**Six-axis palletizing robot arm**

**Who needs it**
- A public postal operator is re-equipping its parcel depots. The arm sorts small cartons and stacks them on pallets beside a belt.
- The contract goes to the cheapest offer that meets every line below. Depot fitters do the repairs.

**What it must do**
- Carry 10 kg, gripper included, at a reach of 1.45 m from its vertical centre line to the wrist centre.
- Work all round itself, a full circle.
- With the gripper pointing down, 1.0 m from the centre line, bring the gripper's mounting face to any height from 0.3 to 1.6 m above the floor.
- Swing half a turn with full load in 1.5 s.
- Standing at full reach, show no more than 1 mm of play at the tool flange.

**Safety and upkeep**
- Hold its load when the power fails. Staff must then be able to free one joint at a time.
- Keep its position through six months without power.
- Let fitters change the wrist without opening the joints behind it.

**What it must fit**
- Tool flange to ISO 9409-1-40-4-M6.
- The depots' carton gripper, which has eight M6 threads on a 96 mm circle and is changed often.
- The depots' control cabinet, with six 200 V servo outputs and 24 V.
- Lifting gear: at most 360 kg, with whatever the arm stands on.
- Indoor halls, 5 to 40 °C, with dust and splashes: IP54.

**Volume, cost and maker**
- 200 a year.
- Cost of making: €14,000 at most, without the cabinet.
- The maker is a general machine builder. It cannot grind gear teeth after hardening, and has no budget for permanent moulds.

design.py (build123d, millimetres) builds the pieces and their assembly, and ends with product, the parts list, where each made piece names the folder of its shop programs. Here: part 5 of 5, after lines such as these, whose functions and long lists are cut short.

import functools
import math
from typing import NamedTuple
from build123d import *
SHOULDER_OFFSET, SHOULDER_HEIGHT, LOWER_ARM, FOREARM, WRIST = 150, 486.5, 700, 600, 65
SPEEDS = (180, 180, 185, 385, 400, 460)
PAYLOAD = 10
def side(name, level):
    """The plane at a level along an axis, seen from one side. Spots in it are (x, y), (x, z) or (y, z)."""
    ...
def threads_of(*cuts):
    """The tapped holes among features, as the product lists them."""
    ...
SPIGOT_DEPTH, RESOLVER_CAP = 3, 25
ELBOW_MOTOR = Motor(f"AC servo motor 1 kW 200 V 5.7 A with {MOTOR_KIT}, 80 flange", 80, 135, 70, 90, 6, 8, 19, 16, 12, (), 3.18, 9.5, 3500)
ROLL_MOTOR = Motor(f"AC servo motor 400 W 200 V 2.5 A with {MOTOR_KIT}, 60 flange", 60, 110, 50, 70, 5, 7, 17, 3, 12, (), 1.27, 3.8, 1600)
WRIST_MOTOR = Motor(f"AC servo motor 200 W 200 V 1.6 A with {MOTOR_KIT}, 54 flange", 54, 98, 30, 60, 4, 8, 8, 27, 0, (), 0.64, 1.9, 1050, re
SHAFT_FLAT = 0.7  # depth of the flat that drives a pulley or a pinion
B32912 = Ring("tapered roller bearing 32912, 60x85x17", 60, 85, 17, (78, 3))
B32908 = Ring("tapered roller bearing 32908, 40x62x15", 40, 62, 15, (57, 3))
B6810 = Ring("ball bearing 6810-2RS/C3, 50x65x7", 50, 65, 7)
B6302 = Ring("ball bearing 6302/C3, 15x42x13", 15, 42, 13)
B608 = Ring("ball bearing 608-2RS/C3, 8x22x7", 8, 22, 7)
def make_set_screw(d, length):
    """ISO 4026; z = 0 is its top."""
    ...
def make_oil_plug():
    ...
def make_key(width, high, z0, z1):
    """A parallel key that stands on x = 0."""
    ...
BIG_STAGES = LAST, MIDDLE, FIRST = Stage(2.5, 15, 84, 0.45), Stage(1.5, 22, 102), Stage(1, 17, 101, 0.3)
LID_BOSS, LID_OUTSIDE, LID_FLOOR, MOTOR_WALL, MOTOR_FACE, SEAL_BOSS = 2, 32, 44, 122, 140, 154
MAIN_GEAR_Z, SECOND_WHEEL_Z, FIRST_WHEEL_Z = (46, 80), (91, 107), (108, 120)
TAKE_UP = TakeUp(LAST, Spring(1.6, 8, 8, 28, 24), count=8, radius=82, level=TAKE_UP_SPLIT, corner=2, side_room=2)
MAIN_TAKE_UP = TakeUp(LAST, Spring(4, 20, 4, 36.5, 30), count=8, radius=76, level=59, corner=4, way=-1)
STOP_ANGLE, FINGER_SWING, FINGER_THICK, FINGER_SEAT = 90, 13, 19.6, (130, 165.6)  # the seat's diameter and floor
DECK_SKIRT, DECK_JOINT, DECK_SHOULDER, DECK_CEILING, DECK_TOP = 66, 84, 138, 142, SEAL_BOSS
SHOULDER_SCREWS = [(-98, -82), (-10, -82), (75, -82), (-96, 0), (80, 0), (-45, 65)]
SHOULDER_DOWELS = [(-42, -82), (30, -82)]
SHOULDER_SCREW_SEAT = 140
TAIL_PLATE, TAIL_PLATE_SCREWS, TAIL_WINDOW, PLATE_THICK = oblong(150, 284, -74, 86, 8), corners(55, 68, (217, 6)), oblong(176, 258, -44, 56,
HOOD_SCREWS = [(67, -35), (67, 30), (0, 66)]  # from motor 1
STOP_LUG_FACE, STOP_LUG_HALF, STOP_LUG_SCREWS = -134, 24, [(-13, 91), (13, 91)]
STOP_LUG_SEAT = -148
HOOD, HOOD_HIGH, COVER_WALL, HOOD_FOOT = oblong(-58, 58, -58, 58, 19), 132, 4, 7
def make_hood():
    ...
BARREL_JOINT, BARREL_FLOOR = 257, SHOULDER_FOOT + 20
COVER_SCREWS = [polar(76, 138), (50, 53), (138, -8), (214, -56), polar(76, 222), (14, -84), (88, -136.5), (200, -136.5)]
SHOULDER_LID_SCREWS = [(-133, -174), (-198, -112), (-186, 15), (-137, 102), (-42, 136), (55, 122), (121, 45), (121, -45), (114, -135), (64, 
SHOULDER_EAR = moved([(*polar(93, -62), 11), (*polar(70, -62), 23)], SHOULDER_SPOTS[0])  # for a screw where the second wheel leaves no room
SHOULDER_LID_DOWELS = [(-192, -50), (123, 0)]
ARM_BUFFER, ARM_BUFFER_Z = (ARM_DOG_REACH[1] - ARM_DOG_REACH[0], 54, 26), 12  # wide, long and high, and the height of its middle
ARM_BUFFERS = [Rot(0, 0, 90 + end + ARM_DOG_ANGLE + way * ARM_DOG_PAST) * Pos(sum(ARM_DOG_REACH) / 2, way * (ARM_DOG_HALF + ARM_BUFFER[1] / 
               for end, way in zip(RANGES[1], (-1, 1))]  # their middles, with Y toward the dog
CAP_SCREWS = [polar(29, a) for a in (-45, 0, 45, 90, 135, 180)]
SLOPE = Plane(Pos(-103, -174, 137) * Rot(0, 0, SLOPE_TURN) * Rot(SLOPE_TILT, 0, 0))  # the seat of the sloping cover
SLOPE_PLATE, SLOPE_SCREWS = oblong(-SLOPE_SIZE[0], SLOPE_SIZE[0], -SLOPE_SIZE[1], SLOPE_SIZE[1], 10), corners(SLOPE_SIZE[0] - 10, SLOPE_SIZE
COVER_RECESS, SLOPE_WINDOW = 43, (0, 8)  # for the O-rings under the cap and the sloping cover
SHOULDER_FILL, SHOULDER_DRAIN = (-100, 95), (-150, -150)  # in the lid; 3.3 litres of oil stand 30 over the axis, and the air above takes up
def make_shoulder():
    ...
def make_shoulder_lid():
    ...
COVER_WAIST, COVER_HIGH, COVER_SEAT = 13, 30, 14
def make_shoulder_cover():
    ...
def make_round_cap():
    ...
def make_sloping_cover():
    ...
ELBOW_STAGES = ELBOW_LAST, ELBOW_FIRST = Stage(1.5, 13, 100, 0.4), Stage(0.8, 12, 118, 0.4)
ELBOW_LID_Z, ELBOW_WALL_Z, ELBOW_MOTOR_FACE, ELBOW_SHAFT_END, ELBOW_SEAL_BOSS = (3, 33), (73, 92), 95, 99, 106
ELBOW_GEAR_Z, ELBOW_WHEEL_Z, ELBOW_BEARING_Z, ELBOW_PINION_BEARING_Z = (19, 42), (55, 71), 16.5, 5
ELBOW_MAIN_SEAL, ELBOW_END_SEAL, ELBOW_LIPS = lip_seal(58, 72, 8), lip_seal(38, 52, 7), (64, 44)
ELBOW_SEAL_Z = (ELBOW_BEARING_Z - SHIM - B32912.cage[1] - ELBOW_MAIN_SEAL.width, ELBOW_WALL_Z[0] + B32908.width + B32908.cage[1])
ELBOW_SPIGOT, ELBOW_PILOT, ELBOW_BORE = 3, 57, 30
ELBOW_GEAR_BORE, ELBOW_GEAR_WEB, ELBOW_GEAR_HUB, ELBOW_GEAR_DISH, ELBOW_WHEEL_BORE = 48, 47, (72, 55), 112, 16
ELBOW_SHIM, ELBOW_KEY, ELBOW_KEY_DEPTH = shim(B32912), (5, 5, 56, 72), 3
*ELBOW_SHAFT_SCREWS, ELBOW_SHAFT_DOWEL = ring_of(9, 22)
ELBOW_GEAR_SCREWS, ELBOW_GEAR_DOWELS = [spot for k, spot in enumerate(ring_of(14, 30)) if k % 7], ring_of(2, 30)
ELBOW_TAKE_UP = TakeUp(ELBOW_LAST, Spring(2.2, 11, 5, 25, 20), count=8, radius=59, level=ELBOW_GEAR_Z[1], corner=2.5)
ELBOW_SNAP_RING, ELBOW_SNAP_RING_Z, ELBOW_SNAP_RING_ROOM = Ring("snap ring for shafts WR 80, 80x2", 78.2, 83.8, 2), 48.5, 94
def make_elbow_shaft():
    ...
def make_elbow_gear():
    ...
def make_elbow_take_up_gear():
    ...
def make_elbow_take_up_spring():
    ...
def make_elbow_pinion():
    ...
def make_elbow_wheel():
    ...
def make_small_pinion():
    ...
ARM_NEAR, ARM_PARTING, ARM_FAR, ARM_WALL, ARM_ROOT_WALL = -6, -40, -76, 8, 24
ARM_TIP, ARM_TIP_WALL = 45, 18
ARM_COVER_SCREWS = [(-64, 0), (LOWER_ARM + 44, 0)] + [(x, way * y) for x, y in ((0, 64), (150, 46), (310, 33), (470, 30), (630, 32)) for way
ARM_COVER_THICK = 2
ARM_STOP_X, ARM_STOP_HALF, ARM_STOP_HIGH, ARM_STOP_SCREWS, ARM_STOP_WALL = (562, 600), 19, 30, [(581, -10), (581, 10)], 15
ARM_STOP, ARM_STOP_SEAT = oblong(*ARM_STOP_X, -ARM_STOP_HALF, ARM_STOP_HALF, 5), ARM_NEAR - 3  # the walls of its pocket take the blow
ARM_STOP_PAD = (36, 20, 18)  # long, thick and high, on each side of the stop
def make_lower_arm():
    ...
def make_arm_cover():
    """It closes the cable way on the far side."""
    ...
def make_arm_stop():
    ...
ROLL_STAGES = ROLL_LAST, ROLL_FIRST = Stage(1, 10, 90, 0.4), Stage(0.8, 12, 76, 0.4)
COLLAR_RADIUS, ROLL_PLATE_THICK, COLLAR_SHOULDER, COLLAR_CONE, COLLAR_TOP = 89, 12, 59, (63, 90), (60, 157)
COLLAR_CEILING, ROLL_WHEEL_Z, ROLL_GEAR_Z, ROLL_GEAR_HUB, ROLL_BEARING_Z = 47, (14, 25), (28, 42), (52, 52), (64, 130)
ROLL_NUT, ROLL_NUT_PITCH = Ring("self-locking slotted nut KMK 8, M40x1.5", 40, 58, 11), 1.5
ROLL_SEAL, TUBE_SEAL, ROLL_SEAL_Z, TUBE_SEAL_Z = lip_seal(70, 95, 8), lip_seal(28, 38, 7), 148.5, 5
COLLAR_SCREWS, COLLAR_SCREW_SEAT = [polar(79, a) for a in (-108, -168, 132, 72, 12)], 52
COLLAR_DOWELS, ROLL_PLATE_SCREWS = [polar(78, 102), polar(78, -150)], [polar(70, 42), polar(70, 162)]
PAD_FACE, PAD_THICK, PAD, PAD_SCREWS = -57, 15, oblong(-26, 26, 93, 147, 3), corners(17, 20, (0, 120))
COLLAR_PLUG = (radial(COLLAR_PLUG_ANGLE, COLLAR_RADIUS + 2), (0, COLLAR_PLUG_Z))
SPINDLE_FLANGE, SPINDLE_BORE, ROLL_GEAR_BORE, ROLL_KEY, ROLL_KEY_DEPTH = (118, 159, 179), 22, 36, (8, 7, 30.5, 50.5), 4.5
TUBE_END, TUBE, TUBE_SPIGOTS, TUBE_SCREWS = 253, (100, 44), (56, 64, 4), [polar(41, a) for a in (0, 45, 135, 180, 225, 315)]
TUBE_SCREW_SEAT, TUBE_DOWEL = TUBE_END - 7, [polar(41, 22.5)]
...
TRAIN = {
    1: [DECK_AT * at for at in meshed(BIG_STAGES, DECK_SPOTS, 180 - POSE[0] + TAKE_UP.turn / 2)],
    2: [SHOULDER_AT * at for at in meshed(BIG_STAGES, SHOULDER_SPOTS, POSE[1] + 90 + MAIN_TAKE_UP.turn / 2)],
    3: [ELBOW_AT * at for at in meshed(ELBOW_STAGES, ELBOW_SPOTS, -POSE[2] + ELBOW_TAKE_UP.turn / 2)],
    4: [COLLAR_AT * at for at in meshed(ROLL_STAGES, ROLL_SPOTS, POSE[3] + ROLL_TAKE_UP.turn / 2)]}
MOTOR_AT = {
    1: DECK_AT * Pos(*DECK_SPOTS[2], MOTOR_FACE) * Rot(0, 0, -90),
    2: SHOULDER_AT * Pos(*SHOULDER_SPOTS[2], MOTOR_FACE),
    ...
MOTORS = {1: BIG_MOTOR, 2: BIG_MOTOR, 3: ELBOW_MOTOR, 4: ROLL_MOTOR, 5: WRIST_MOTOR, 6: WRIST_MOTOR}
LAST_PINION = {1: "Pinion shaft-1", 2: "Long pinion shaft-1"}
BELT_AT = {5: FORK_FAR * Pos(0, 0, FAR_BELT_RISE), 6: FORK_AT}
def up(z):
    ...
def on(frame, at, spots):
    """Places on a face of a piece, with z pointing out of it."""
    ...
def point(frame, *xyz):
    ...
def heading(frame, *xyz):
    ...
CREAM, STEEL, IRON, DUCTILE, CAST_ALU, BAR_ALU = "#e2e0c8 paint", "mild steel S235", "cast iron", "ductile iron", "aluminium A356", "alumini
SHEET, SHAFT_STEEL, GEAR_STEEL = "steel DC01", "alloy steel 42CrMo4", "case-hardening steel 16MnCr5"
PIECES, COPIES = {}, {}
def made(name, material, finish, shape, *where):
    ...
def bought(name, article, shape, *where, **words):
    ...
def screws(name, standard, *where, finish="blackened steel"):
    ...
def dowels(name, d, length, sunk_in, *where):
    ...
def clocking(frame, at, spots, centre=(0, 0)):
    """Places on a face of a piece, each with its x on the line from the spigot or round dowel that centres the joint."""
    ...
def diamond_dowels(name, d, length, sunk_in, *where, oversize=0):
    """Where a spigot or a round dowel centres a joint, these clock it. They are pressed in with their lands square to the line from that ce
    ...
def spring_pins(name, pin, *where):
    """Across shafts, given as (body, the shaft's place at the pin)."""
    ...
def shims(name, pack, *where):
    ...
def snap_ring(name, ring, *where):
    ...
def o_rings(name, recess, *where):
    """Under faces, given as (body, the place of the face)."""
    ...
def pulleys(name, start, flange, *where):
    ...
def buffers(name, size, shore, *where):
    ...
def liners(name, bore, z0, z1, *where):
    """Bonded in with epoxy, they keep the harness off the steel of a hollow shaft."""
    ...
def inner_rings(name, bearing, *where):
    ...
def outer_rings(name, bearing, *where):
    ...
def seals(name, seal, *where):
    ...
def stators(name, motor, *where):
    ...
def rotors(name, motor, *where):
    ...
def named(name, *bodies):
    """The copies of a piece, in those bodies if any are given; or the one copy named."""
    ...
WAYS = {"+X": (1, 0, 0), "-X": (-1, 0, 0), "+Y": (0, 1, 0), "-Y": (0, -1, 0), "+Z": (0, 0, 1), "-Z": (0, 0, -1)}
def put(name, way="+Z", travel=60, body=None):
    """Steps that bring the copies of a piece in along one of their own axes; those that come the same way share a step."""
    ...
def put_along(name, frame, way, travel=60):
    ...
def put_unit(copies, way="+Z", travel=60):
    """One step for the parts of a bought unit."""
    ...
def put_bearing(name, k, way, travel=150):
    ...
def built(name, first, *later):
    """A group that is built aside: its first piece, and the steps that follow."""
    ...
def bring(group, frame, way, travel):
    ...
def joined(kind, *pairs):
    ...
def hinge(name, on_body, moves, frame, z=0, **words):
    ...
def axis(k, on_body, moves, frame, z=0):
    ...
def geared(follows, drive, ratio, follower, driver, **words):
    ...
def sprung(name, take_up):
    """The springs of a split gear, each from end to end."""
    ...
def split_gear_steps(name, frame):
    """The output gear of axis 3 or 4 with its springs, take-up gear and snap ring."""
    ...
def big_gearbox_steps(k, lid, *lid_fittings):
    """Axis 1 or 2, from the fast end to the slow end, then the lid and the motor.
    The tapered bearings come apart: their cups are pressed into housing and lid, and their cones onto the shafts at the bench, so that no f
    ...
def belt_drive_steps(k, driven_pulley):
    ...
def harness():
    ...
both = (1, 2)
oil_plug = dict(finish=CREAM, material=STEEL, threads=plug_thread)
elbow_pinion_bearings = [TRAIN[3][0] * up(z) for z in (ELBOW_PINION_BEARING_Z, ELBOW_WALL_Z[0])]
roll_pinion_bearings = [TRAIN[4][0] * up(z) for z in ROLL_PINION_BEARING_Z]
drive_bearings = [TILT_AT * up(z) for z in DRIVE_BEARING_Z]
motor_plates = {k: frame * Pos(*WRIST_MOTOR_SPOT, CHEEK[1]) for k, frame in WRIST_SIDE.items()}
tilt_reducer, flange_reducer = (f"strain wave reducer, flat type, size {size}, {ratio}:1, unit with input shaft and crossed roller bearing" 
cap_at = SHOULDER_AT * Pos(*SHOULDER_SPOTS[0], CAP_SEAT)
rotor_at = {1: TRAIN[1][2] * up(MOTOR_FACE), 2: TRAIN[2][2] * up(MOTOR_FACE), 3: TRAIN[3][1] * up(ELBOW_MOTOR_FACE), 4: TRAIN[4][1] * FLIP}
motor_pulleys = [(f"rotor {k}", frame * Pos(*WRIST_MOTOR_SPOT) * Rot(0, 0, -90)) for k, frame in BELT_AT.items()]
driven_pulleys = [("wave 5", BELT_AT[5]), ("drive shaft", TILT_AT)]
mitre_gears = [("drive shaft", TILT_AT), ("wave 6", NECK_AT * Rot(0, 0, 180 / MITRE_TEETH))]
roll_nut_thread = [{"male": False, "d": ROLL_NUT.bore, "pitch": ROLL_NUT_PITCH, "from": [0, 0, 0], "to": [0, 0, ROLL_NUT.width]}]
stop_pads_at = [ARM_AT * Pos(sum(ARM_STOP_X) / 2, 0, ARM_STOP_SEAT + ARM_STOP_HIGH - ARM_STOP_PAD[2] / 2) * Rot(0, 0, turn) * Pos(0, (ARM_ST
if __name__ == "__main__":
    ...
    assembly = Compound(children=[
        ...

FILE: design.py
        *screws("Stop lug screw", "ISO4762 M8x25", ("frame", on(DECK_AT, side("-X", STOP_LUG_SEAT), STOP_LUG_SCREWS)), finish=CREAM),  # Stop lug screw
        *made("Hood", CAST_ALU, CREAM, make_hood(), ("frame", HOOD_AT)),  # Hood
        *screws("Hood screw", "ISO4762 M5x12", ("frame", on(HOOD_AT, side("+Z", HOOD_FOOT - 1), HOOD_SCREWS)), finish=CREAM),  # Hood screw
        *made("Shoulder", IRON, CREAM, make_shoulder(), ("frame", SHOULDER_AT)),  # Shoulder
        *dowels("Shoulder dowel", 8, 20, 8, ("frame", on(DECK_AT, side("+Z", DECK_TOP), SHOULDER_DOWELS[:1]))),  # Shoulder dowel
        *diamond_dowels("Shoulder diamond dowel", 8, 20, 8, ("frame", clocking(DECK_AT, side("+Z", DECK_TOP), SHOULDER_DOWELS[1:], SHOULDER_DOWELS[0]))),  # Shoulder diamond dowel
        *screws("Shoulder screw", "ISO4762 M10x30", ("frame", on(DECK_AT, side("-Z", SHOULDER_SCREW_SEAT), SHOULDER_SCREWS))),  # Shoulder screw
        *made("Shoulder lid", IRON, CREAM, make_shoulder_lid(), ("frame", SHOULDER_AT)),  # Shoulder lid
        *dowels("Shoulder lid dowel", 8, 20, 10, ("frame", on(SHOULDER_AT, side("-Z", LID_FLOOR), SHOULDER_LID_DOWELS[:1]))),  # Shoulder lid dowel
        *diamond_dowels("Shoulder lid diamond dowel", 8, 20, 10, ("frame", clocking(SHOULDER_AT, side("-Z", LID_FLOOR), SHOULDER_LID_DOWELS[1:], SHOULDER_LID_DOWELS[0]))),  # Shoulder lid diamond dowel
        *screws("Shoulder lid screw", "ISO4762 M8x25", ("frame", on(SHOULDER_AT, side("-Z", LID_OUTSIDE + 1), SHOULDER_LID_SCREWS + SHOULDER_EAR[:1])), finish=CREAM),  # Shoulder lid screw
        *bought("Shoulder plug", "magnetic screw plug DIN 906 M10x1", make_oil_plug(), ("frame", on(SHOULDER_AT, side("-Z", LID_OUTSIDE + 0.5), [SHOULDER_FILL, SHOULDER_DRAIN])), **oil_plug),  # Shoulder plug
        *buffers("Arm buffer", ARM_BUFFER, 95, ("frame", [SHOULDER_AT * at * up(ARM_BUFFER_Z) for at in ARM_BUFFERS])),  # Arm buffer
        *made("Shoulder cover", CAST_ALU, CREAM, make_shoulder_cover(), ("frame", SHOULDER_AT * up(BARREL_JOINT))),  # Shoulder cover
        *screws("Shoulder cover screw", "ISO4762 M5x25", ("frame", on(SHOULDER_AT, side("+Z", BARREL_JOINT + COVER_SEAT), COVER_SCREWS)), finish=CREAM),  # Shoulder cover screw
        *made("Round cap", SHEET, CREAM, make_round_cap(), ("frame", cap_at)),  # Round cap
        *screws("Cap screw", "ISO7380 M3x8", ("frame", on(cap_at, side("+Z", PLATE_THICK), CAP_SCREWS)), finish=CREAM),  # Cap screw
        *made("Sloping cover", SHEET, CREAM, make_sloping_cover(), ("frame", SHOULDER_AT * Location(SLOPE))),  # Sloping cover
        *o_rings("Cover ring", COVER_RECESS, ("frame", cap_at), ("frame", SHOULDER_AT * Location(SLOPE) * Pos(*SLOPE_WINDOW))),  # Cover ring
        *screws("Sloping cover screw", "ISO7380 M6x12", ("frame", on(SHOULDER_AT, (SLOPE.offset(PLATE_THICK), 1), SLOPE_SCREWS)), finish=CREAM),  # Sloping cover screw

        *made("Lower arm", DUCTILE, CREAM, make_lower_arm(), ("lower arm", ARM_AT)),  # Lower arm
        *made("Arm cover", SHEET, CREAM, make_arm_cover(), ("lower arm", ARM_AT * up(ARM_FAR - ARM_COVER_THICK))),  # Arm cover
        *screws("Arm cover screw", "ISO7380 M5x10", ("lower arm", on(ARM_AT, side("-Z", ARM_FAR - ARM_COVER_THICK), ARM_COVER_SCREWS)), finish=CREAM),  # Arm cover screw
        *made("Arm stop", STEEL, CREAM, make_arm_stop(), ("lower arm", ARM_AT * up(ARM_STOP_SEAT))),  # Arm stop
        *screws("Arm stop screw", "ISO4762 M6x25", ("lower arm", on(ARM_AT, side("-Z", ARM_STOP_SEAT - ARM_STOP_WALL), ARM_STOP_SCREWS))),  # Arm stop screw
        *buffers("Stop pad", ARM_STOP_PAD, 95, ("lower arm", stop_pads_at)),  # Stop pad

        *made("Elbow shaft", SHAFT_STEEL, "steel", make_elbow_shaft(), ("lower arm", SHAFT_3)),  # Elbow shaft
        *liners("Elbow liner", ELBOW_BORE, -ELBOW_SPIGOT, ELBOW_SHAFT_END, ("lower arm", SHAFT_3)),  # Elbow liner
        *diamond_dowels("Elbow shaft dowel", 8, 20, 10, ("lower arm", clocking(SHAFT_3, side("+Z", -ELBOW_SPIGOT), [ELBOW_SHAFT_DOWEL]))),  # Elbow shaft dowel
        *screws("Elbow shaft screw", "ISO4762 M8x25", ("lower arm", on(SHAFT_3, side("-Z", -ARM_TIP_WALL), ELBOW_SHAFT_SCREWS))),  # Elbow shaft screw
        *made("Elbow gear", GEAR_STEEL, "steel", make_elbow_gear(), ("lower arm", SHAFT_3)),  # Elbow gear
        *made("Elbow take-up gear", GEAR_STEEL, "steel", make_elbow_take_up_gear(), ("lower arm", SHAFT_3 * Rot(0, 0, ELBOW_TAKE_UP.turn))),  # Elbow take-up gear
        *made("Elbow take-up spring", "spring steel", "steel", make_elbow_take_up_spring(), ("lower arm", ELBOW_TAKE_UP.places(SHAFT_3))),  # Elbow take-up spring
        *snap_ring("Elbow snap ring", ELBOW_SNAP_RING, ("lower arm", SHAFT_3 * up(ELBOW_SNAP_RING_Z))),  # Elbow snap ring
        *screws("Elbow gear screw", "ISO4762 M6x16", ("lower arm", on(SHAFT_3, side("+Z", ELBOW_GEAR_HUB[1]), ELBOW_GEAR_SCREWS))),  # Elbow gear screw
        *diamond_dowels("Elbow gear dowel", 6, 16, 8, ("lower arm", clocking(SHAFT_3, side("+Z", ELBOW_GEAR_WEB), ELBOW_GEAR_DOWELS))),  # Elbow gear dowel
        *shims("Elbow shim", ELBOW_SHIM, ("elbow", ELBOW_AT * up(ELBOW_BEARING_Z))),  # Elbow shim
        *inner_rings("Elbow bearing inner", B32912, ("lower arm", SHAFT_3 * up(ELBOW_BEARING_Z))),  # Elbow bearing inner
        *outer_rings("Elbow bearing outer", B32912, ("elbow", ELBOW_AT * up(ELBOW_BEARING_Z))),  # Elbow bearing outer
        *inner_rings("Elbow end bearing inner", B32908, ("lower arm", SHAFT_3 * up(ELBOW_WALL_Z[0]))),  # Elbow end bearing inner
        *outer_rings("Elbow end bearing outer", B32908, ("elbow", ELBOW_AT * up(ELBOW_WALL_Z[0]))),  # Elbow end bearing outer
        *seals("Elbow seal", ELBOW_MAIN_SEAL, ("elbow", ELBOW_AT * up(ELBOW_SEAL_Z[0]))),  # Elbow seal
        *seals("Elbow end seal", ELBOW_END_SEAL, ("elbow", ELBOW_AT * up(ELBOW_SEAL_Z[1]))),  # Elbow end seal
        *made("Elbow pinion", GEAR_STEEL, "steel", make_elbow_pinion(), ("pinion 3", TRAIN[3][0])),  # Elbow pinion
        *made("Elbow wheel", GEAR_STEEL, "steel", make_elbow_wheel(), ("pinion 3", TRAIN[3][0])),  # Elbow wheel
        *bought("Elbow key", "parallel key DIN 6885 A 5x5x16", make_key(*ELBOW_KEY), ("pinion 3", TRAIN[3][0] * Pos(ELBOW_WHEEL_BORE / 2 - ELBOW_KEY_DEPTH, 0)), material="steel C45", finish="steel"),  # Elbow key
        *inner_rings("Elbow pinion bearing inner", B6302, ("pinion 3", elbow_pinion_bearings)),  # Elbow pinion bearing inner
        *outer_rings("Elbow pinion bearing outer", B6302, ("elbow", elbow_pinion_bearings)),  # Elbow pinion bearing outer
        *made("Small pinion", GEAR_STEEL, "steel", make_small_pinion(), *((f"rotor {k}", rotor_at[k] * up(-MOTORS[k].stickout)) for k in (3, 4))),  # Small pinion
        *stators("Elbow stator", ELBOW_MOTOR, ("elbow", MOTOR_AT[3])),  # Elbow stator
        *rotors("Elbow rotor", ELBOW_MOTOR, ("rotor 3", rotor_at[3])),  # Elbow rotor
        *o_rings("Elbow motor ring", ELBOW_MOTOR.spigot, ("elbow", MOTOR_AT[3] * up(-SPIGOT_DEPTH))),  # Elbow motor ring
        *screws("Elbow motor screw", "ISO4762 M6x20", ("elbow", on(MOTOR_AT[3], side("+Z", ELBOW_MOTOR.flange), ELBOW_MOTOR.bolts()))),  # Elbow motor screw
        *made("Elbow", CAST_ALU, CREAM, make_elbow(), ("elbow", ELBOW_AT)),  # Elbow
        *made("Elbow lid", CAST_ALU, CREAM, make_elbow_lid(), ("elbow", ELBOW_AT)),  # Elbow lid
        *dowels("Elbow lid dowel", 6, 16, 8, ("elbow", on(ELBOW_AT, side("-Z", ELBOW_LID_Z[1]), ELBOW_LID_DOWELS[:1]))),  # Elbow lid dowel
        *diamond_dowels("Elbow lid diamond dowel", 6, 16, 8, ("elbow", clocking(ELBOW_AT, side("-Z", ELBOW_LID_Z[1]), ELBOW_LID_DOWELS[1:], ELBOW_LID_DOWELS[0]))),  # Elbow lid diamond dowel
        *screws("Elbow lid screw", "ISO4762 M6x40", ("elbow", on(ELBOW_AT, side("-Z", ELBOW_LID_SCREW_SEAT), ELBOW_LID_SCREWS)), finish=CREAM),  # Elbow lid screw
        *bought("Elbow plug", "magnetic screw plug DIN 906 M10x1", make_oil_plug(), ("elbow", on(ELBOW_AT, side("-Z", ELBOW_LID_Z[0] + 0.5), [ELBOW_PLUG])), **oil_plug),  # Elbow plug
        *made("Elbow cover", CAST_ALU, CREAM, make_elbow_cover(), ("elbow", ELBOW_AT)),  # Elbow cover
        *screws("Elbow cover screw", "ISO4762 M5x20", *(("elbow", on(ELBOW_AT, side("+Z", z), spots)) for spots, z in zip(ELBOW_COVER_SCREWS, ELBOW_COVER_SEATS)), finish=CREAM),  # Elbow cover screw
        *bought("Tool sockets", "socket block: three keyed sockets 24 V 2 A, for power, signals and bus of the tool", make_tool_sockets(), ("elbow", ELBOW_AT * up(ELBOW_NEAR - COVER_WALL)),
                finish="black plastic", material="PA6-GF30 V0", threads=threads_of(TOOL_SOCKET_HOLES)),  # Tool sockets
        *screws("Tool socket screw", "ISO7380 M3x10", ("elbow", on(ELBOW_AT, side("+Z", ELBOW_NEAR), TOOL_SOCKET_SCREWS)), finish=CREAM),  # Tool socket screw

        *made("Roll plate", BAR_ALU, CREAM, make_roll_plate(), ("elbow", COLLAR_AT)),  # Roll plate
        *made("Collar", CAST_ALU, CREAM, make_collar(), ("elbow", COLLAR_AT)),  # Collar
        *dowels("Collar dowel", 6, 28, 8, ("elbow", on(COLLAR_AT, side("-Z", ROLL_PLATE_THICK), COLLAR_DOWELS[:1]))),  # Collar dowel
        *diamond_dowels("Collar diamond dowel", 6, 28, 8, ("elbow", clocking(COLLAR_AT, side("-Z", ROLL_PLATE_THICK), COLLAR_DOWELS[1:], COLLAR_DOWELS[0]))),  # Collar diamond dowel
        *screws("Roll plate screw", "ISO4762 M5x16", ("elbow", on(COLLAR_AT, side("-Z", 6), ROLL_PLATE_SCREWS))),  # Roll plate screw
        *screws("Collar screw", "ISO4762 M6x65", ("elbow", on(COLLAR_AT, side("+Z", COLLAR_SCREW_SEAT), COLLAR_SCREWS)), finish=CREAM),  # Collar screw
        *bought("Collar plug", "screw plug DIN 906 M10x1", make_oil_plug(), ("elbow", on(COLLAR_AT, COLLAR_PLUG[0], COLLAR_PLUG[1:])), **oil_plug),  # Collar plug
        *made("Mounting pad", BAR_ALU, CREAM, make_mounting_pad(), ("elbow", PAD_AT)),  # Mounting pad
        *screws("Pad screw", "ISO4762 M4x16", ("elbow", on(PAD_AT, side("+Z", PAD_THICK - 4.5), PAD_SCREWS)), finish=CREAM),  # Pad screw
        *stators("Roll stator", ROLL_MOTOR, ("elbow", MOTOR_AT[4])),  # Roll stator
        *rotors("Roll rotor", ROLL_MOTOR, ("rotor 4", rotor_at[4])),  # Roll rotor
        *screws("Roll motor screw", "ISO4762 M5x16", ("elbow", on(MOTOR_AT[4], side("+Z", ROLL_MOTOR.flange), ROLL_MOTOR.bolts()))),  # Roll motor screw
        *made("Roll pinion", GEAR_STEEL, "steel", make_roll_pinion(), ("pinion 4", TRAIN[4][0])),  # Roll pinion
        *made("Roll wheel", GEAR_STEEL, "steel", make_roll_wheel(), ("pinion 4", TRAIN[4][0])),  # Roll wheel
        *inner_rings("Roll pinion bearing inner", B608, ("pinion 4", roll_pinion_bearings)),  # Roll pinion bearing inner
        *outer_rings("Roll pinion bearing outer", B608, ("elbow", roll_pinion_bearings)),  # Roll pinion bearing outer
        *made("Spindle", SHAFT_STEEL, CREAM, make_spindle(), ("forearm", FOREARM_AT)),  # Spindle

        *liners("Spindle liner", SPINDLE_BORE, SPINDLE.inside[0][1], SPINDLE.inside[1][1], ("forearm", FOREARM_AT)),  # Spindle liner
        *made("Roll gear", GEAR_STEEL, "steel", make_roll_gear(), ("forearm", FOREARM_AT)),  # Roll gear
        *made("Roll take-up gear", GEAR_STEEL, "steel", make_roll_take_up_gear(), ("forearm", FOREARM_AT * Rot(0, 0, ROLL_TAKE_UP.turn))),  # Roll take-up gear
        *made("Roll take-up spring", "spring steel", "steel", make_roll_take_up_spring(), ("forearm", ROLL_TAKE_UP.places(FOREARM_AT))),  # Roll take-up spring
        *snap_ring("Roll snap ring", ROLL_SNAP_RING, ("forearm", FOREARM_AT * up(ROLL_TAKE_UP_Z[1]))),  # Roll snap ring
        *bought("Roll key", "parallel key DIN 6885 A 8x7x20", make_key(*ROLL_KEY), ("forearm", FOREARM_AT * Pos(ROLL_GEAR_BORE / 2 - ROLL_KEY_DEPTH, 0)), material="steel C45", finish="steel"),  # Roll key
        *bought("Circlip", CIRCLIP.name, make_circlip(), ("forearm", FOREARM_AT * up(ROLL_GEAR_SEAT - CIRCLIP.width) * Rot(0, 0, 180)), material="spring steel", finish="blackened steel", flexible=True),  # Circlip
        *inner_rings("Lower roll bearing inner", B32908, ("forearm", FOREARM_AT * up(ROLL_BEARING_Z[0]))),  # Lower roll bearing inner
        *outer_rings("Lower roll bearing outer", B32908, ("elbow", COLLAR_AT * up(ROLL_BEARING_Z[0]))),  # Lower roll bearing outer
        *inner_rings("Upper roll bearing inner", B32912, ("forearm", FOREARM_AT * up(ROLL_BEARING_Z[1]))),  # Upper roll bearing inner
        *outer_rings("Upper roll bearing outer", B32912, ("elbow", COLLAR_AT * up(ROLL_BEARING_Z[1]))),  # Upper roll bearing outer
        *bought("Roll nut", ROLL_NUT.name, make_roll_nut(), ("forearm", FOREARM_AT * up(ROLL_BEARING_Z[0]) * FLIP), material="steel C45", finish="blackened steel", threads=roll_nut_thread),  # Roll nut
        *seals("Roll seal", ROLL_SEAL, ("elbow", COLLAR_AT * up(ROLL_SEAL_Z))),  # Roll seal
        *seals("Tube seal", TUBE_SEAL, ("elbow", COLLAR_AT * up(TUBE_SEAL_Z))),  # Tube seal
        *made("Forearm tube", BAR_ALU, CREAM, make_forearm_tube(), ("forearm", FOREARM_AT)),  # Forearm tube
        *screws("Tube screw", "ISO4762 M6x80", ("forearm", on(FOREARM_AT, side("+Z", TUBE_SCREW_SEAT), TUBE_SCREWS))),  # Tube screw
        *diamond_dowels("Tube dowel", 6, 12, 6, *(("forearm", clocking(FOREARM_AT, at, TUBE_DOWEL)) for at in (side("-Z", SPINDLE_FLANGE[2]), side("+Z", TUBE_END)))),  # Tube dowel
        *screws("Wrist screw", "ISO4762 M6x40", *(("forearm", on(FORK_AT, at, WRIST_SCREWS)) for at in wrist_screw_seats())),  # Wrist screw

        *made("Fork", CAST_ALU, CREAM, make_fork(), ("forearm", FORK_AT)),  # Fork
        *made("Near cover", CAST_ALU, CREAM, make_near_cover(), ("forearm", FORK_AT * up(CHEEK[1]))),  # Near cover
        *made("Far cover", CAST_ALU, CREAM, make_far_cover(), ("forearm", FORK_FAR * up(CHEEK[1]))),  # Far cover
        *screws("Wrist cover screw", "ISO4762 M4x25", *(("forearm", on(frame, side("+Z", CHEEK[1] + WRIST_COVER_SEAT), spots)) for frame, spots in ((FORK_AT, NEAR_COVER_SCREWS), (FORK_FAR, FAR_COVER_SCREWS)))),  # Wrist cover screw
        *made("Rating plate", SHEET, CREAM, make_rating_plate(), ("forearm", RATING_AT)),  # Rating plate
        *screws("Rating plate screw", "ISO7380 M3x6", ("forearm", on(RATING_AT, side("-Z", 0), RATING_PLATE_SCREWS)), finish=CREAM),  # Rating plate screw
        *screws("Dress pack screw", "ISO4762 M5x6", ("forearm", on(FORK_AT, side("-X", CHEEK_PLUG_FACE), [CHEEK_PLUG])), finish=CREAM),  # Dress pack screw
        *stators("Wrist stator", WRIST_MOTOR, ("forearm", [MOTOR_AT[5], MOTOR_AT[6]])),  # Wrist stator
        *rotors("Wrist rotor", WRIST_MOTOR, ("rotor 5", MOTOR_AT[5]), ("rotor 6", MOTOR_AT[6])),  # Wrist rotor
        *made("Motor plate", SHEET, "zinc steel", make_motor_plate(), ("forearm", list(motor_plates.values()))),  # Motor plate
        *screws("Wrist motor screw", "ISO7380 M4x8", *(("forearm", on(at, side("+Z", PLATE_THICK), WRIST_MOTOR.bolts())) for at in motor_plates.values())),  # Wrist motor screw
        *screws("Motor plate screw", "ISO7380 M4x10", *(("forearm", on(at, side("+Z", PLATE_THICK), MOTOR_PLATE_SCREWS)) for at in motor_plates.values())),  # Motor plate screw
        *pulleys("Motor pulley", PULLEY_Z[1], -1, *motor_pulleys),  # Motor pulley
        *pulleys("Tilt pulley", BELT_Z[0] - 0.5, 1, driven_pulleys[0]),  # Tilt pulley
        *pulleys("Drive pulley", PULLEY_Z[0], 1, driven_pulleys[1]),  # Drive pulley
        *bought("Set screw", "ISO4026 M4x8", make_set_screw(*SET_SCREW), *((body, on(at, side("+X", WRIST_SHAFT / 2 - SHAFT_FLAT + SET_SCREW[1]), SET_SCREW_HOLE.spots))
                                                                           for body, at in motor_pulleys + driven_pulleys), finish="blackened steel"),  # Set screw
        *bought("Belt", "timing belt HTD 396-3M-9", make_belt(), ("forearm", list(BELT_AT.values())), material="rubber CR", finish="black rubber"),  # Belt
        *bought("Tilt circular spline", tilt_reducer, make_tilt_circular_spline(), ("forearm", FORK_FAR), material="ductile iron", finish="steel", grams=400),  # Tilt circular spline
        *bought("Tilt flexspline", tilt_reducer, make_tilt_flexspline(), ("tilt", TILT_FAR), material=SHAFT_STEEL, finish="steel", grams=220, threads=threads_of(TILT_OUTPUT_HOLES)),  # Tilt flexspline
        *bought("Tilt wave generator", tilt_reducer, make_tilt_wave_generator(), ("wave 5", FORK_FAR), material=SHAFT_STEEL, finish="steel", grams=70),  # Tilt wave generator
        *screws("Tilt reducer screw", "ISO4762 M3x20", ("forearm", on(FORK_FAR, side("+Z", TILT_REDUCER_BODY[2]), TILT_REDUCER_SCREWS))),  # Tilt reducer screw
        *made("Tilt body", CAST_ALU, "#8e9aa6 aluminium", make_tilt_body(), ("tilt", TILT_AT)),  # Tilt body
        *screws("Tilt screw", "ISO4762 M5x16", ("tilt", on(TILT_AT, side("+Z", TILT_WALL), TILT_SCREWS))),  # Tilt screw
        *diamond_dowels("Tilt dowel", 5, 14, 8, ("tilt", clocking(TILT_AT, side("-Z", -TILT_REDUCER_HUB[1]), TILT_DOWELS))),  # Tilt dowel
        *bought("Tilt plug", "screw plug DIN 906 M10x1", make_oil_plug(), ("tilt", on(TILT_AT, *TILT_PLUG)), **{**oil_plug, "finish": "zinc steel"}),  # Tilt plug
        *made("Trunnion", SHAFT_STEEL, "steel", make_trunnion(), ("tilt", TILT_AT)),  # Trunnion
        *screws("Trunnion screw", "ISO4762 M4x25", ("tilt", on(TILT_AT, side("+Z", TRUNNION_END - 5), TRUNNION_SCREWS))),  # Trunnion screw
        *inner_rings("Trunnion bearing inner", B6810, ("tilt", TILT_AT * up(TRUNNION_BEARING_Z))),  # Trunnion bearing inner
        *outer_rings("Trunnion bearing outer", B6810, ("forearm", FORK_AT * up(TRUNNION_BEARING_Z))),  # Trunnion bearing outer
        *made("Drive shaft", SHAFT_STEEL, "steel", make_drive_shaft(), ("drive shaft", TILT_AT)),  # Drive shaft
        *shims("Mitre shim", MITRE_SHIM, ("drive shaft", TILT_AT * up(DRIVE_BEARING_Z[0]))),  # Mitre shim
        *inner_rings("Drive bearing inner", B608, ("drive shaft", drive_bearings)),  # Drive bearing inner
        *outer_rings("Drive bearing outer", B608, ("tilt", drive_bearings)),  # Drive bearing outer
        *bought("Mitre gear", "mitre gear module 1, 20 teeth, hardened and lapped, 8 bore", make_mitre_gear(), *mitre_gears, material=GEAR_STEEL, finish="steel"),  # Mitre gear
        *spring_pins("Mitre pin", MITRE_PIN, *((body, at * up(MITRE_PIN[2])) for body, at in mitre_gears)),  # Mitre pin
        *bought("Flange circular spline", flange_reducer, make_flange_circular_spline(), ("tilt", NECK_AT), material="ductile iron", finish="steel", grams=290),  # Flange circular spline
        *bought("Flange flexspline", flange_reducer, make_flange_flexspline(), ("flange", TOOL_AT), material=SHAFT_STEEL, finish="steel", grams=150, threads=threads_of(FLANGE_OUTPUT_HOLES)),  # Flange flexspline
        *bought("Flange wave generator", flange_reducer, make_flange_wave_generator(), mitre_gears[1], material=SHAFT_STEEL, finish="steel", grams=60),  # Flange wave generator
        *screws("Flange reducer screw", "ISO4762 M3x30", ("tilt", on(NECK_AT, side("+Z", FLANGE_REDUCER_BODY[2]), FLANGE_REDUCER_SCREWS))),  # Flange reducer screw
        *made("Tool flange", SHAFT_STEEL, "blackened steel", make_tool_flange(), ("flange", TOOL_AT)),  # Tool flange
        *screws("Flange screw", "ISO4762 M4x12", ("flange", on(TOOL_AT, side("+Z", FLANGE_SCREW_SEAT), FLANGE_SCREWS))),  # Flange screw
        *dowels("Flange dowel", 4, 16, 6, ("flange", on(TOOL_AT, side("+Z", FLANGE_REDUCER_OUTPUT[1]), FLANGE_DOWEL))),  # Flange dowel
        *diamond_dowels("Tool dowel", 6, 12, 6, ("flange", clocking(TOOL_AT, side("+Z", WRIST), TOOL_DOWEL)), oversize=TOOL_DOWEL_PRESS),  # Tool dowel
        *made("Adapter", "steel C45", "blackened steel", make_adapter(), ("flange", TOOL_AT)),  # Adapter
        *screws("Adapter screw", "ISO4762 M6x20", ("flange", on(TOOL_AT, side("+Z", ADAPTER_SCREW_SEAT), TOOL_SCREWS))),  # Adapter screw
    ])

    base_steps = built(
        "base", "Base-1", put("Foot washer"), put("Foot bolt", travel=200), put("Base cable clamp", "-Z", 220), put("Earth terminal-1"), put("Earth washer-1"), put("Earth screw-1"),
        put("Board spacer"), put("Measuring board"), put("Brake board"), put("Board screw"), put("Stop buffer"), put("Stop finger"), put("Guard", travel=250),
        bring(built("box", "Connector box-1", put("Box nut", travel=20), put("Guard nut", travel=20), put("Box frame", "-Z"), put_along("Bulkhead-1", BASE, "+X"), put("Guard ring"), put("Grommet"),
                    put("Stop block"), put("Stop block screw")), BASE, "+Z", 250),
        put("Box screw"), put("Guard screw"), put("Shaft dowel-1"),
        bring(built("turret", "Deck-1", put("Shoulder dowel"), put("Shoulder diamond dowel"),
                    bring(built("shoulder", "Shoulder-1", put("Shoulder cable clamp", "-Z", 120)), DECK_AT, "+Z", 150), put("Shoulder screw", travel=120),
                    big_gearbox_steps(1, "Deck lid", "Deck drain plug"),
                    big_gearbox_steps(2, "Shoulder lid", "Shoulder plug"),
                    put("Arm buffer", "-Z"), put("Stop lug", "-X"), put("Stop lug screw")), BASE, "+Z", 150),
        put("Shaft screw", travel=220, body="base"))
    wrist_steps = built(
        "wrist", "Fork-1", put("Wrist cable clamp", "-Z"), bring(built("tilt body", "Tilt body-1", put("Tilt plug"), put("Tilt dowel")), TILT_AT, "+Y", 130),
        put_unit(("Tilt circular spline-1", "Tilt flexspline-1", "Tilt wave generator-1")), put("Tilt reducer screw"), put("Tilt screw", travel=130),
        bring(built("trunnion", "Trunnion-1", put_bearing("Trunnion bearing", 1, "-Z"), bring(built("drive shaft", "Drive shaft-1", put("Mitre shim"), put_bearing("Drive bearing", 1, "+Z")), TILT_AT, "-Z", 80),
                    put_bearing("Drive bearing", 2, "+Z"), put("Mitre gear-1", "-Z"), put("Mitre pin-1")), TILT_AT, "+Z", 80),
        put("Trunnion screw"),
        bring(built("flange reducer", ["Flange circular spline-1", "Flange flexspline-1", "Flange wave generator-1"], put("Mitre gear-2", "-Z"), put("Mitre pin-2")), NECK_AT, "+Z", 80), put("Flange reducer screw"),
        put("Tool flange"), put("Flange dowel"), put("Flange screw"), belt_drive_steps(5, "Tilt pulley"), belt_drive_steps(6, "Drive pulley"),
        put("Rating plate", "-Z"), put("Rating plate screw"), put("Dress pack screw"))
    # The output gears of axes 3 and 4 lie between their pinion's wheel and one of its ball bearings, so these pinions enter their bearings in place.
    # Housing and lid are warmed to 80 C with the bearings in them; the bores then grow by more than the fit, and the journals slide in
    collar_steps = built(
        "collar", "Collar-1", put_bearing("Upper roll bearing", 1, "+Z"), put("Roll seal"), put_bearing("Lower roll bearing", 1, "-Z"), put_bearing("Roll pinion bearing", 2, "-Z"),
        put("Collar plug"),
        bring(built("spindle", "Spindle-1", put("Spindle liner", "-Z", 110)), COLLAR_AT, "+Z", 200), put("Roll nut", travel=90),
        [{"put": ["Roll key-1"], "path": [[round(long * v, 4) for v in heading(FOREARM_AT, *WAYS[way])] for way, long in (("+X", 8), ("-Z", 60))]}],
        bring(split_gear_steps("Roll", FOREARM_AT), FOREARM_AT, "-Z", 80), put("Circlip", "-Z"),
        bring(built("roll pinion", "Roll pinion-1", put("Roll wheel", "-Z")), COLLAR_AT, "-Z", 80), put("Collar dowel"), put("Collar diamond dowel"),
        bring(built("roll plate", "Roll plate-1", put_bearing("Roll pinion bearing", 1, "+Z"), put("Tube seal"),
                    bring(built("motor 4", ["Roll stator-1", "Roll rotor-1"], put("Small pinion-2", "-Z")), COLLAR_AT, "-Z", 60), put("Roll motor screw", travel=140)), COLLAR_AT, "-Z", 60),
        put("Roll plate screw", travel=140))
    elbow_steps = built(
        "elbow", "Elbow-1", put("Elbow end seal", "-Z", 150), put("Elbow cable clamp", travel=150), put("Elbow end bearing outer", "-Z", 150), put_bearing("Elbow pinion bearing", 2, "-Z"),
        bring(built("elbow pinion", "Elbow pinion-1", put("Elbow key", "+X"), put("Elbow wheel")), ELBOW_AT, "-Z", 120),
        bring(built("elbow shaft", "Elbow shaft-1", put("Elbow liner", travel=120), put("Elbow gear dowel", travel=90), bring(split_gear_steps("Elbow", SHAFT_3), SHAFT_3, "+Z", 100),
                    put("Elbow gear screw", travel=90), put("Elbow end bearing inner"), put("Elbow bearing inner", "-Z")), ELBOW_AT, "-Z", 130),
        put("Elbow lid dowel"), put("Elbow lid diamond dowel"),
        bring(built("elbow lid", "Elbow lid-1", put("Elbow seal"), put("Elbow shim"), put("Elbow bearing outer", travel=150), put_bearing("Elbow pinion bearing", 1, "+Z"), put("Elbow plug")),
              ELBOW_AT, "-Z", 80),
        put("Elbow lid screw"), put("Elbow motor ring", travel=150),
        bring(built("motor 3", ["Elbow stator-1", "Elbow rotor-1"], put("Small pinion-1", "-Z")), ELBOW_AT, "+Z", 180), put("Elbow motor screw", travel=160),
        bring(collar_steps, COLLAR_AT, "+Z", 150),
        put("Collar screw", travel=180), put("Mounting pad"), put("Pad screw"),
        bring(built("tube", "Forearm tube-1", put("Tube dowel")), FOREARM_AT, "+Z", 60), put("Tube screw", travel=100))

    product = {
        "name": "Six-axis robot arm, 10 kg, 1.45 m, on a pedestal",
        "yearly": 200,
        "pieces": PIECES,
        "bodies": {body: [copy for copy, entry in COPIES.items() if entry[1] == body] for body in dict.fromkeys(entry[1] for entry in COPIES.values())},
        # The gears of axes 1 to 3 run in oil, those of axes 4 to 6 in grease. The joint faces of lids, covers and the box get a bead of sealant,
        # the ways of the leads through grommet and hood a plug of foam, and all screws a medium threadlocker that also seals them; none is drawn
        "joins": [
            *joined("weld", ("Column-1", "Floor plate-1"), ("Top plate-1", "Column-1"), *((piece, "Connector box-1") for piece in ("Box frame", "Bulkhead", "Guard ring", "Box nut", "Guard nut"))),  # MIG; the column's are fillets with a 5 mm throat, right round it
            *joined("weld", *((f"First wheel-{k}", f"Cluster pinion-{k}") for k in both), ("Roll wheel", "Roll pinion-1")),  # by laser, before they are hardened
            *joined("weld", ("Earth stud", "Connector plate-1")),
            *joined("glue", ("Stop buffer", "Base-1"), ("Arm buffer", "Shoulder lid-1"), ("Stop pad", "Arm stop-1")),
            *joined("glue", *((f"Shaft liner-{k}", f"Hollow shaft-{k}") for k in both), ("Elbow liner", "Elbow shaft-1"), ("Spindle liner", "Spindle-1")),
            *joined("snap", ("Large blanking plug", "Connector plate-1"), ("Small blanking plug", "Connector plate-1"), ("Grommet", "Bulkhead-1"), ("Circlip", "Spindle-1"),
                    ("Elbow snap ring", "Elbow gear-1"), ("Roll snap ring", "Roll gear-1")),
            *joined("press", ("Base cable clamp", "Base-1"), ("Shoulder cable clamp", "Shoulder-1"), ("Arm cable clamp", "Lower arm-1"), ("Elbow cable clamp", "Elbow-1"), ("Wrist cable clamp", "Fork-1")),
            *joined("press", ("Shaft dowel-1", "Base-1"), ("Shaft dowel-2", "Lower arm-1"), ("Elbow gear dowel", "Elbow shaft-1"), ("Tilt dowel", "Tilt body-1"), ("Flange dowel", "Tool flange-1"),
                    ("Deck lid dowel", "Deck-1"), ("Shoulder dowel", "Deck-1"), ("Shoulder lid dowel", "Shoulder-1"), ("Elbow shaft dowel", "Lower arm-1"), ("Elbow lid dowel", "Elbow-1"),
                    ("Deck lid diamond dowel", "Deck-1"), ("Shoulder diamond dowel", "Deck-1"), ("Shoulder lid diamond dowel", "Shoulder-1"), ("Elbow lid diamond dowel", "Elbow-1"),
                    ("Collar dowel", "Collar-1"), ("Collar diamond dowel", "Collar-1"), ("Tube dowel", "Forearm tube-1"), ("Tool dowel", "Tool flange-1")),
            *(join for k, housing, lid in ((1, "Deck-1", "Deck lid-1"), (2, "Shoulder-1", "Shoulder lid-1")) for join in joined(
                "press", (f"Main bearing inner-{k}", f"Hollow shaft-{k}"), (f"End bearing inner-{k}", f"Hollow shaft-{k}"), (f"Main bearing outer-{k}", lid), (f"End bearing outer-{k}", housing),
                (f"Main seal-{k}", lid), (f"End seal-{k}", housing), (f"Pinion bearing outer-{2 * k - 1}", lid), (f"Pinion bearing outer-{2 * k}", housing),
                (f"Pinion bearing inner-{2 * k - 1}", LAST_PINION[k]), (f"Pinion bearing inner-{2 * k}", LAST_PINION[k]), (f"Second wheel-{k}", LAST_PINION[k]),
                (f"Needle bearing-{2 * k - 1}", f"Cluster pinion-{k}"), (f"Needle bearing-{2 * k}", f"Cluster pinion-{k}"),
                (f"Cluster pin-{k}", housing), (f"Motor pinion-{k}", f"Big rotor-{k}"), (f"Motor pin-{k}", f"Big rotor-{k}"), (f"Motor pin-{k}", f"Motor pinion-{k}"))),
            *joined("press", ("Elbow bearing inner", "Elbow shaft-1"), ("Elbow end bearing inner", "Elbow shaft-1"), ("Elbow bearing outer", "Elbow lid-1"), ("Elbow end bearing outer", "Elbow-1"),
                    ("Elbow seal", "Elbow lid-1"), ("Elbow end seal", "Elbow-1"), ("Elbow pinion bearing inner", "Elbow pinion-1"), ("Elbow wheel", "Elbow pinion-1"),
                    ("Elbow pinion bearing outer-1", "Elbow lid-1"), ("Elbow pinion bearing outer-2", "Elbow-1"), ("Small pinion-1", "Elbow rotor-1"), ("Small pinion-2", "Roll rotor-1"),
                    ("Roll pinion bearing inner", "Roll pinion-1"), ("Roll pinion bearing outer-1", "Roll plate-1"), ("Roll pinion bearing outer-2", "Collar-1"),
                    ("Roll gear", "Spindle-1"), ("Lower roll bearing inner", "Spindle-1"), ("Upper roll bearing inner", "Spindle-1"), ("Lower roll bearing outer", "Collar-1"),
                    ("Upper roll bearing outer", "Collar-1"), ("Roll seal", "Collar-1"), ("Tube seal", "Roll plate-1"),
                    ("Trunnion bearing inner", "Trunnion-1"), ("Trunnion bearing outer", "Fork-1"), ("Drive bearing inner", "Drive shaft-1"), ("Drive bearing outer", "Trunnion-1"),
                    ("Mitre pin-1", "Mitre gear-1"), ("Mitre pin-1", "Drive shaft-1"), ("Mitre pin-2", "Mitre gear-2"), ("Mitre pin-2", "Flange wave generator-1"))],
        "joints": [  # the controller keeps each axis in its range; axes 1 to 3 have buffered stops just beyond it
            axis(1, "base", "frame", DECK_AT, MAIN_GEAR_Z[1]), axis(2, "frame", "lower arm", SHOULDER_AT, MAIN_GEAR_Z[1]), axis(3, "lower arm", "elbow", ELBOW_AT, ELBOW_GEAR_Z[1]),
            axis(4, "elbow", "forearm", COLLAR_AT, COLLAR_CONE[1]), axis(5, "forearm", "tilt", FORK_AT), axis(6, "tilt", "flange", NECK_AT, NECK_END),
            *(hinge(f"{shaft} {k}", "frame", f"{shaft} {k}", at, z) for k in both for shaft, at, z in zip(("pinion", "cluster", "rotor"), TRAIN[k], (SECOND_WHEEL_Z[0], FIRST_WHEEL_Z[0], MOTOR_FACE))),
            *(hinge(f"{shaft} {k}", "elbow", f"{shaft} {k}", at, z) for k, heights in ((3, (ELBOW_WHEEL_Z[0], ELBOW_MOTOR_FACE)), (4, (ROLL_WHEEL_Z[1], 0))) for shaft, at, z in zip(("pinion", "rotor"), TRAIN[k], heights)),
            hinge("wave 5", "forearm", "wave 5", FORK_FAR, CHEEK[1]), hinge("rotor 5", "forearm", "rotor 5", motor_plates[5]),
            hinge("wave 6", "tilt", "wave 6", NECK_AT, FLANGE_REDUCER_BODY[1]), hinge("drive shaft", "tilt", "drive shaft", TILT_AT, CHEEK[0]), hinge("rotor 6", "forearm", "rotor 6", motor_plates[6]),
            hinge("stop finger", "base", "finger", FINGER_AT, range=[-FINGER_SWING, FINGER_SWING])],
        "stops": [{"joint": "stop finger", "at": way * FINGER_SWING, "between": ["Stop finger-1", buffer]} for way, buffer in zip((-1, 1), named("Stop buffer"))],
        "followers": [{"joint": "stop finger", "between": ["Stop finger-1", "Deck lid-1"], "pushed": True}],
        "springs": [*sprung("Take-up spring", TAKE_UP), *sprung("Main take-up spring", MAIN_TAKE_UP), *sprung("Elbow take-up spring", ELBOW_TAKE_UP), *sprung("Roll take-up spring", ROLL_TAKE_UP)],
        "couples": [
            *(couple for k, way, gear in ((1, 1, "Turret gear-1"), (2, -1, "Main gear-1")) for couple in (
                geared(f"pinion {k}", f"axis {k}", way * LAST.ratio, LAST_PINION[k], gear),
                geared(f"cluster {k}", f"pinion {k}", -MIDDLE.ratio, f"Cluster pinion-{k}", f"Second wheel-{k}"),
                geared(f"rotor {k}", f"cluster {k}", -FIRST.ratio, f"Motor pinion-{k}", f"First wheel-{k}"))),
            geared("pinion 3", "axis 3", ELBOW_LAST.ratio, "Elbow pinion-1", "Elbow gear-1"), geared("rotor 3", "pinion 3", -ELBOW_FIRST.ratio, "Small pinion-1", "Elbow wheel-1"),
            geared("pinion 4", "axis 4", -ROLL_LAST.ratio, "Roll pinion-1", "Roll gear-1"), geared("rotor 4", "pinion 4", -ROLL_FIRST.ratio, "Small pinion-2", "Roll wheel-1"),
            geared("wave 5", "axis 5", TILT_RATIO, "Tilt wave generator-1", "Tilt flexspline-1", unit=True),
            {"follows": "rotor 5", "drive": "wave 5", "between": ["Motor pulley-1", "Tilt pulley-1"], "belt": "Belt-1"},
            geared("wave 6", "axis 6", -FLANGE_RATIO, "Flange wave generator-1", "Flange flexspline-1", unit=True),
            geared("drive shaft", "wave 6", -1, "Mitre gear-1", "Mitre gear-2"),
            {"follows": "rotor 6", "drive": "drive shaft", "between": ["Motor pulley-2", "Drive pulley-1"], "belt": "Belt-2"}],
        "drives": [  # rated: the motor through its gears at 90 per cent, or less where gears, bearings or reducer bear less; peak: the amplifier's limit
            {"joint": f"axis {k}", "by": [f"{unit} stator-{n}", f"{unit} rotor-{n}"], "rated": rated, "peak": peak, "speed": SPEEDS[k - 1], "brake": True, **({"with": "axis 5"} if k == 6 else {})}
            for k, unit, n, rated, peak in ((1, "Big", 1, 660, 800), (2, "Big", 2, 660, 1300), (3, "Elbow", 1, 215, 400), (4, "Roll", 1, 30, 60), (5, "Wrist", 1, 24, 51), (6, "Wrist", 2, 11, 23))],
        "tools": [{"on": "Adapter-1", "at": point(TOOL_AT, 0, 0, ADAPTER_DISC[1]), "payload_kg": PAYLOAD}],
        # Rails, all from the controller's cabinet, which is not part of the arm:
        #   200 V three-phase from six servo amplifiers, through the power socket: motors 1 and 2 draw 9 A (18 A for a second) on 4 x 1.5 mm2,
        #   motor 3 draws 5.7 A on 4 x 0.75 mm2, motor 4 2.5 A and motors 5 and 6 1.6 A on 4 x 0.5 mm2. The fourth core of each power lead earths its motor and the link
        #   that carries it; earth wires go to the base, the connector plate and the lower arm.
        #   24 V 3 A from the cabinet's brake relay, through the power socket to the brake board, and from there through a diode each and a pair in each power lead
        #   to the six spring-applied brakes. The release socket has a pin for each brake, behind its diode: each hold-to-run button of the hand box, which has its own 24 V, opens one brake alone.
        #   A second pair in each lead puts the motors' thermistors in one loop to the cabinet.
        #   24 V 0.2 A and the RS-485 bus, through the signal socket and a resettable fuse, to the measuring board. It makes 5 V and 3.3 V, and excites the six resolvers
        #   through the six resolver leads. Two 16-bit converters sample all twelve windings at once, and the six angles go to the amplifiers 8000 times a second, at 4 Mbit/s.
        #   When the 24 V fail it goes on reading them in short bursts from its own cell, and so counts every turn made without power.
        #   24 V 2 A and signals for the tool, from the user socket through the tool lead to the sockets on the elbow.
        # Each amplifier limits its motor's current, and trips on overload or when the thermistor loop opens. The leads' plugs are not drawn
        # The stop buttons on the cabinet and the pendant open two contactors before the amplifiers and drop the brake relay.
        "cables": harness(),

        "order": [
            {"put": ["Floor plate-1"]}, *put("Column"), *put("Top plate"),
            *bring(base_steps, BASE, "+Z", 100), *put("Foot nut"), *put("Hood", travel=400), *put("Hood screw", travel=400),
            *put("Shaft dowel-2", "-Z"), *bring(built("arm", "Lower arm-1", put("Arm cable clamp")), ARM_AT, "-Z", 150), *put("Shaft screw", travel=120, body="lower arm"),
            *put("Arm stop"), *put("Arm stop screw", travel=100), *put("Stop pad", "+Y"), *put("Elbow shaft dowel"), *(step for name in ("terminal", "washer", "screw") for step in put(f"Earth {name}-2", travel=80)),
            *bring(elbow_steps, ELBOW_AT, "+Z", 100), *put("Elbow shaft screw", travel=160), *bring(wrist_steps, FOREARM_AT, "+Z", 60), *put("Wrist screw"),
            *put("Arm cover", "-Z"), *put("Arm cover screw"), *put("Near cover"), *put("Far cover"), *put("Wrist cover screw"),
            *bring(built("elbow cover", "Elbow cover-1", put("Tool sockets", "-Z", 140), put("Tool socket screw")), ELBOW_AT, "+Z", 150), *put("Elbow cover screw", travel=130),
            *put("Shoulder cover"), *put("Shoulder cover screw"), *put("Cover ring"), *put("Round cap"), *put("Cap screw"),
            *put("Sloping cover", travel=25), *put("Sloping cover screw", travel=25), *put("Tail ring"), *put("Tail plate"), *put("Tail plate screw"), *put("Deck fill plug"),
            *bring(built("panel", "Connector plate-1", *(put(name) for name in ("Earth stud", "Power socket", "Signal socket", "User socket", "Release socket", "Socket screw", "Large blanking plug",
                                                                              "Small blanking plug", "Earth terminal-3", "Earth washer-3", "Earth nut"))), PANEL, "-Z", 80),
            *put("Panel screw"), *put("Tool dowel"), *put("Adapter"), *put("Adapter screw")],
        "show": [
            {"move": {"axis 2": 95, "axis 3": 5, "axis 5": 60, "axis 4": -6}, "seconds": 1.4},
            {"move": {"axis 1": -110, "axis 2": 135, "axis 3": 5, "axis 5": 70}, "seconds": 1.2},
            {"move": {"axis 2": 100, "axis 3": -10, "axis 5": 115}, "seconds": 0.8},
            {"move": {"axis 1": -230, "axis 6": 180}, "seconds": 1.2},
            {"move": {"axis 2": 140, "axis 3": 10, "axis 5": 60}, "seconds": 0.8},
            {"move": {"axis 2": 90, "axis 3": -20, "axis 4": 120, "axis 5": -20, "axis 6": -90}, "seconds": 1.2}],
        "stands": False,
        "mounted": ["Floor plate-1"],
        "spec": {"grams": 250000 + 91000, "ip": 54, "mates": [["Tool flange-1", "PCD 40"]]},  # the arm, and the pedestal as drawn
    }
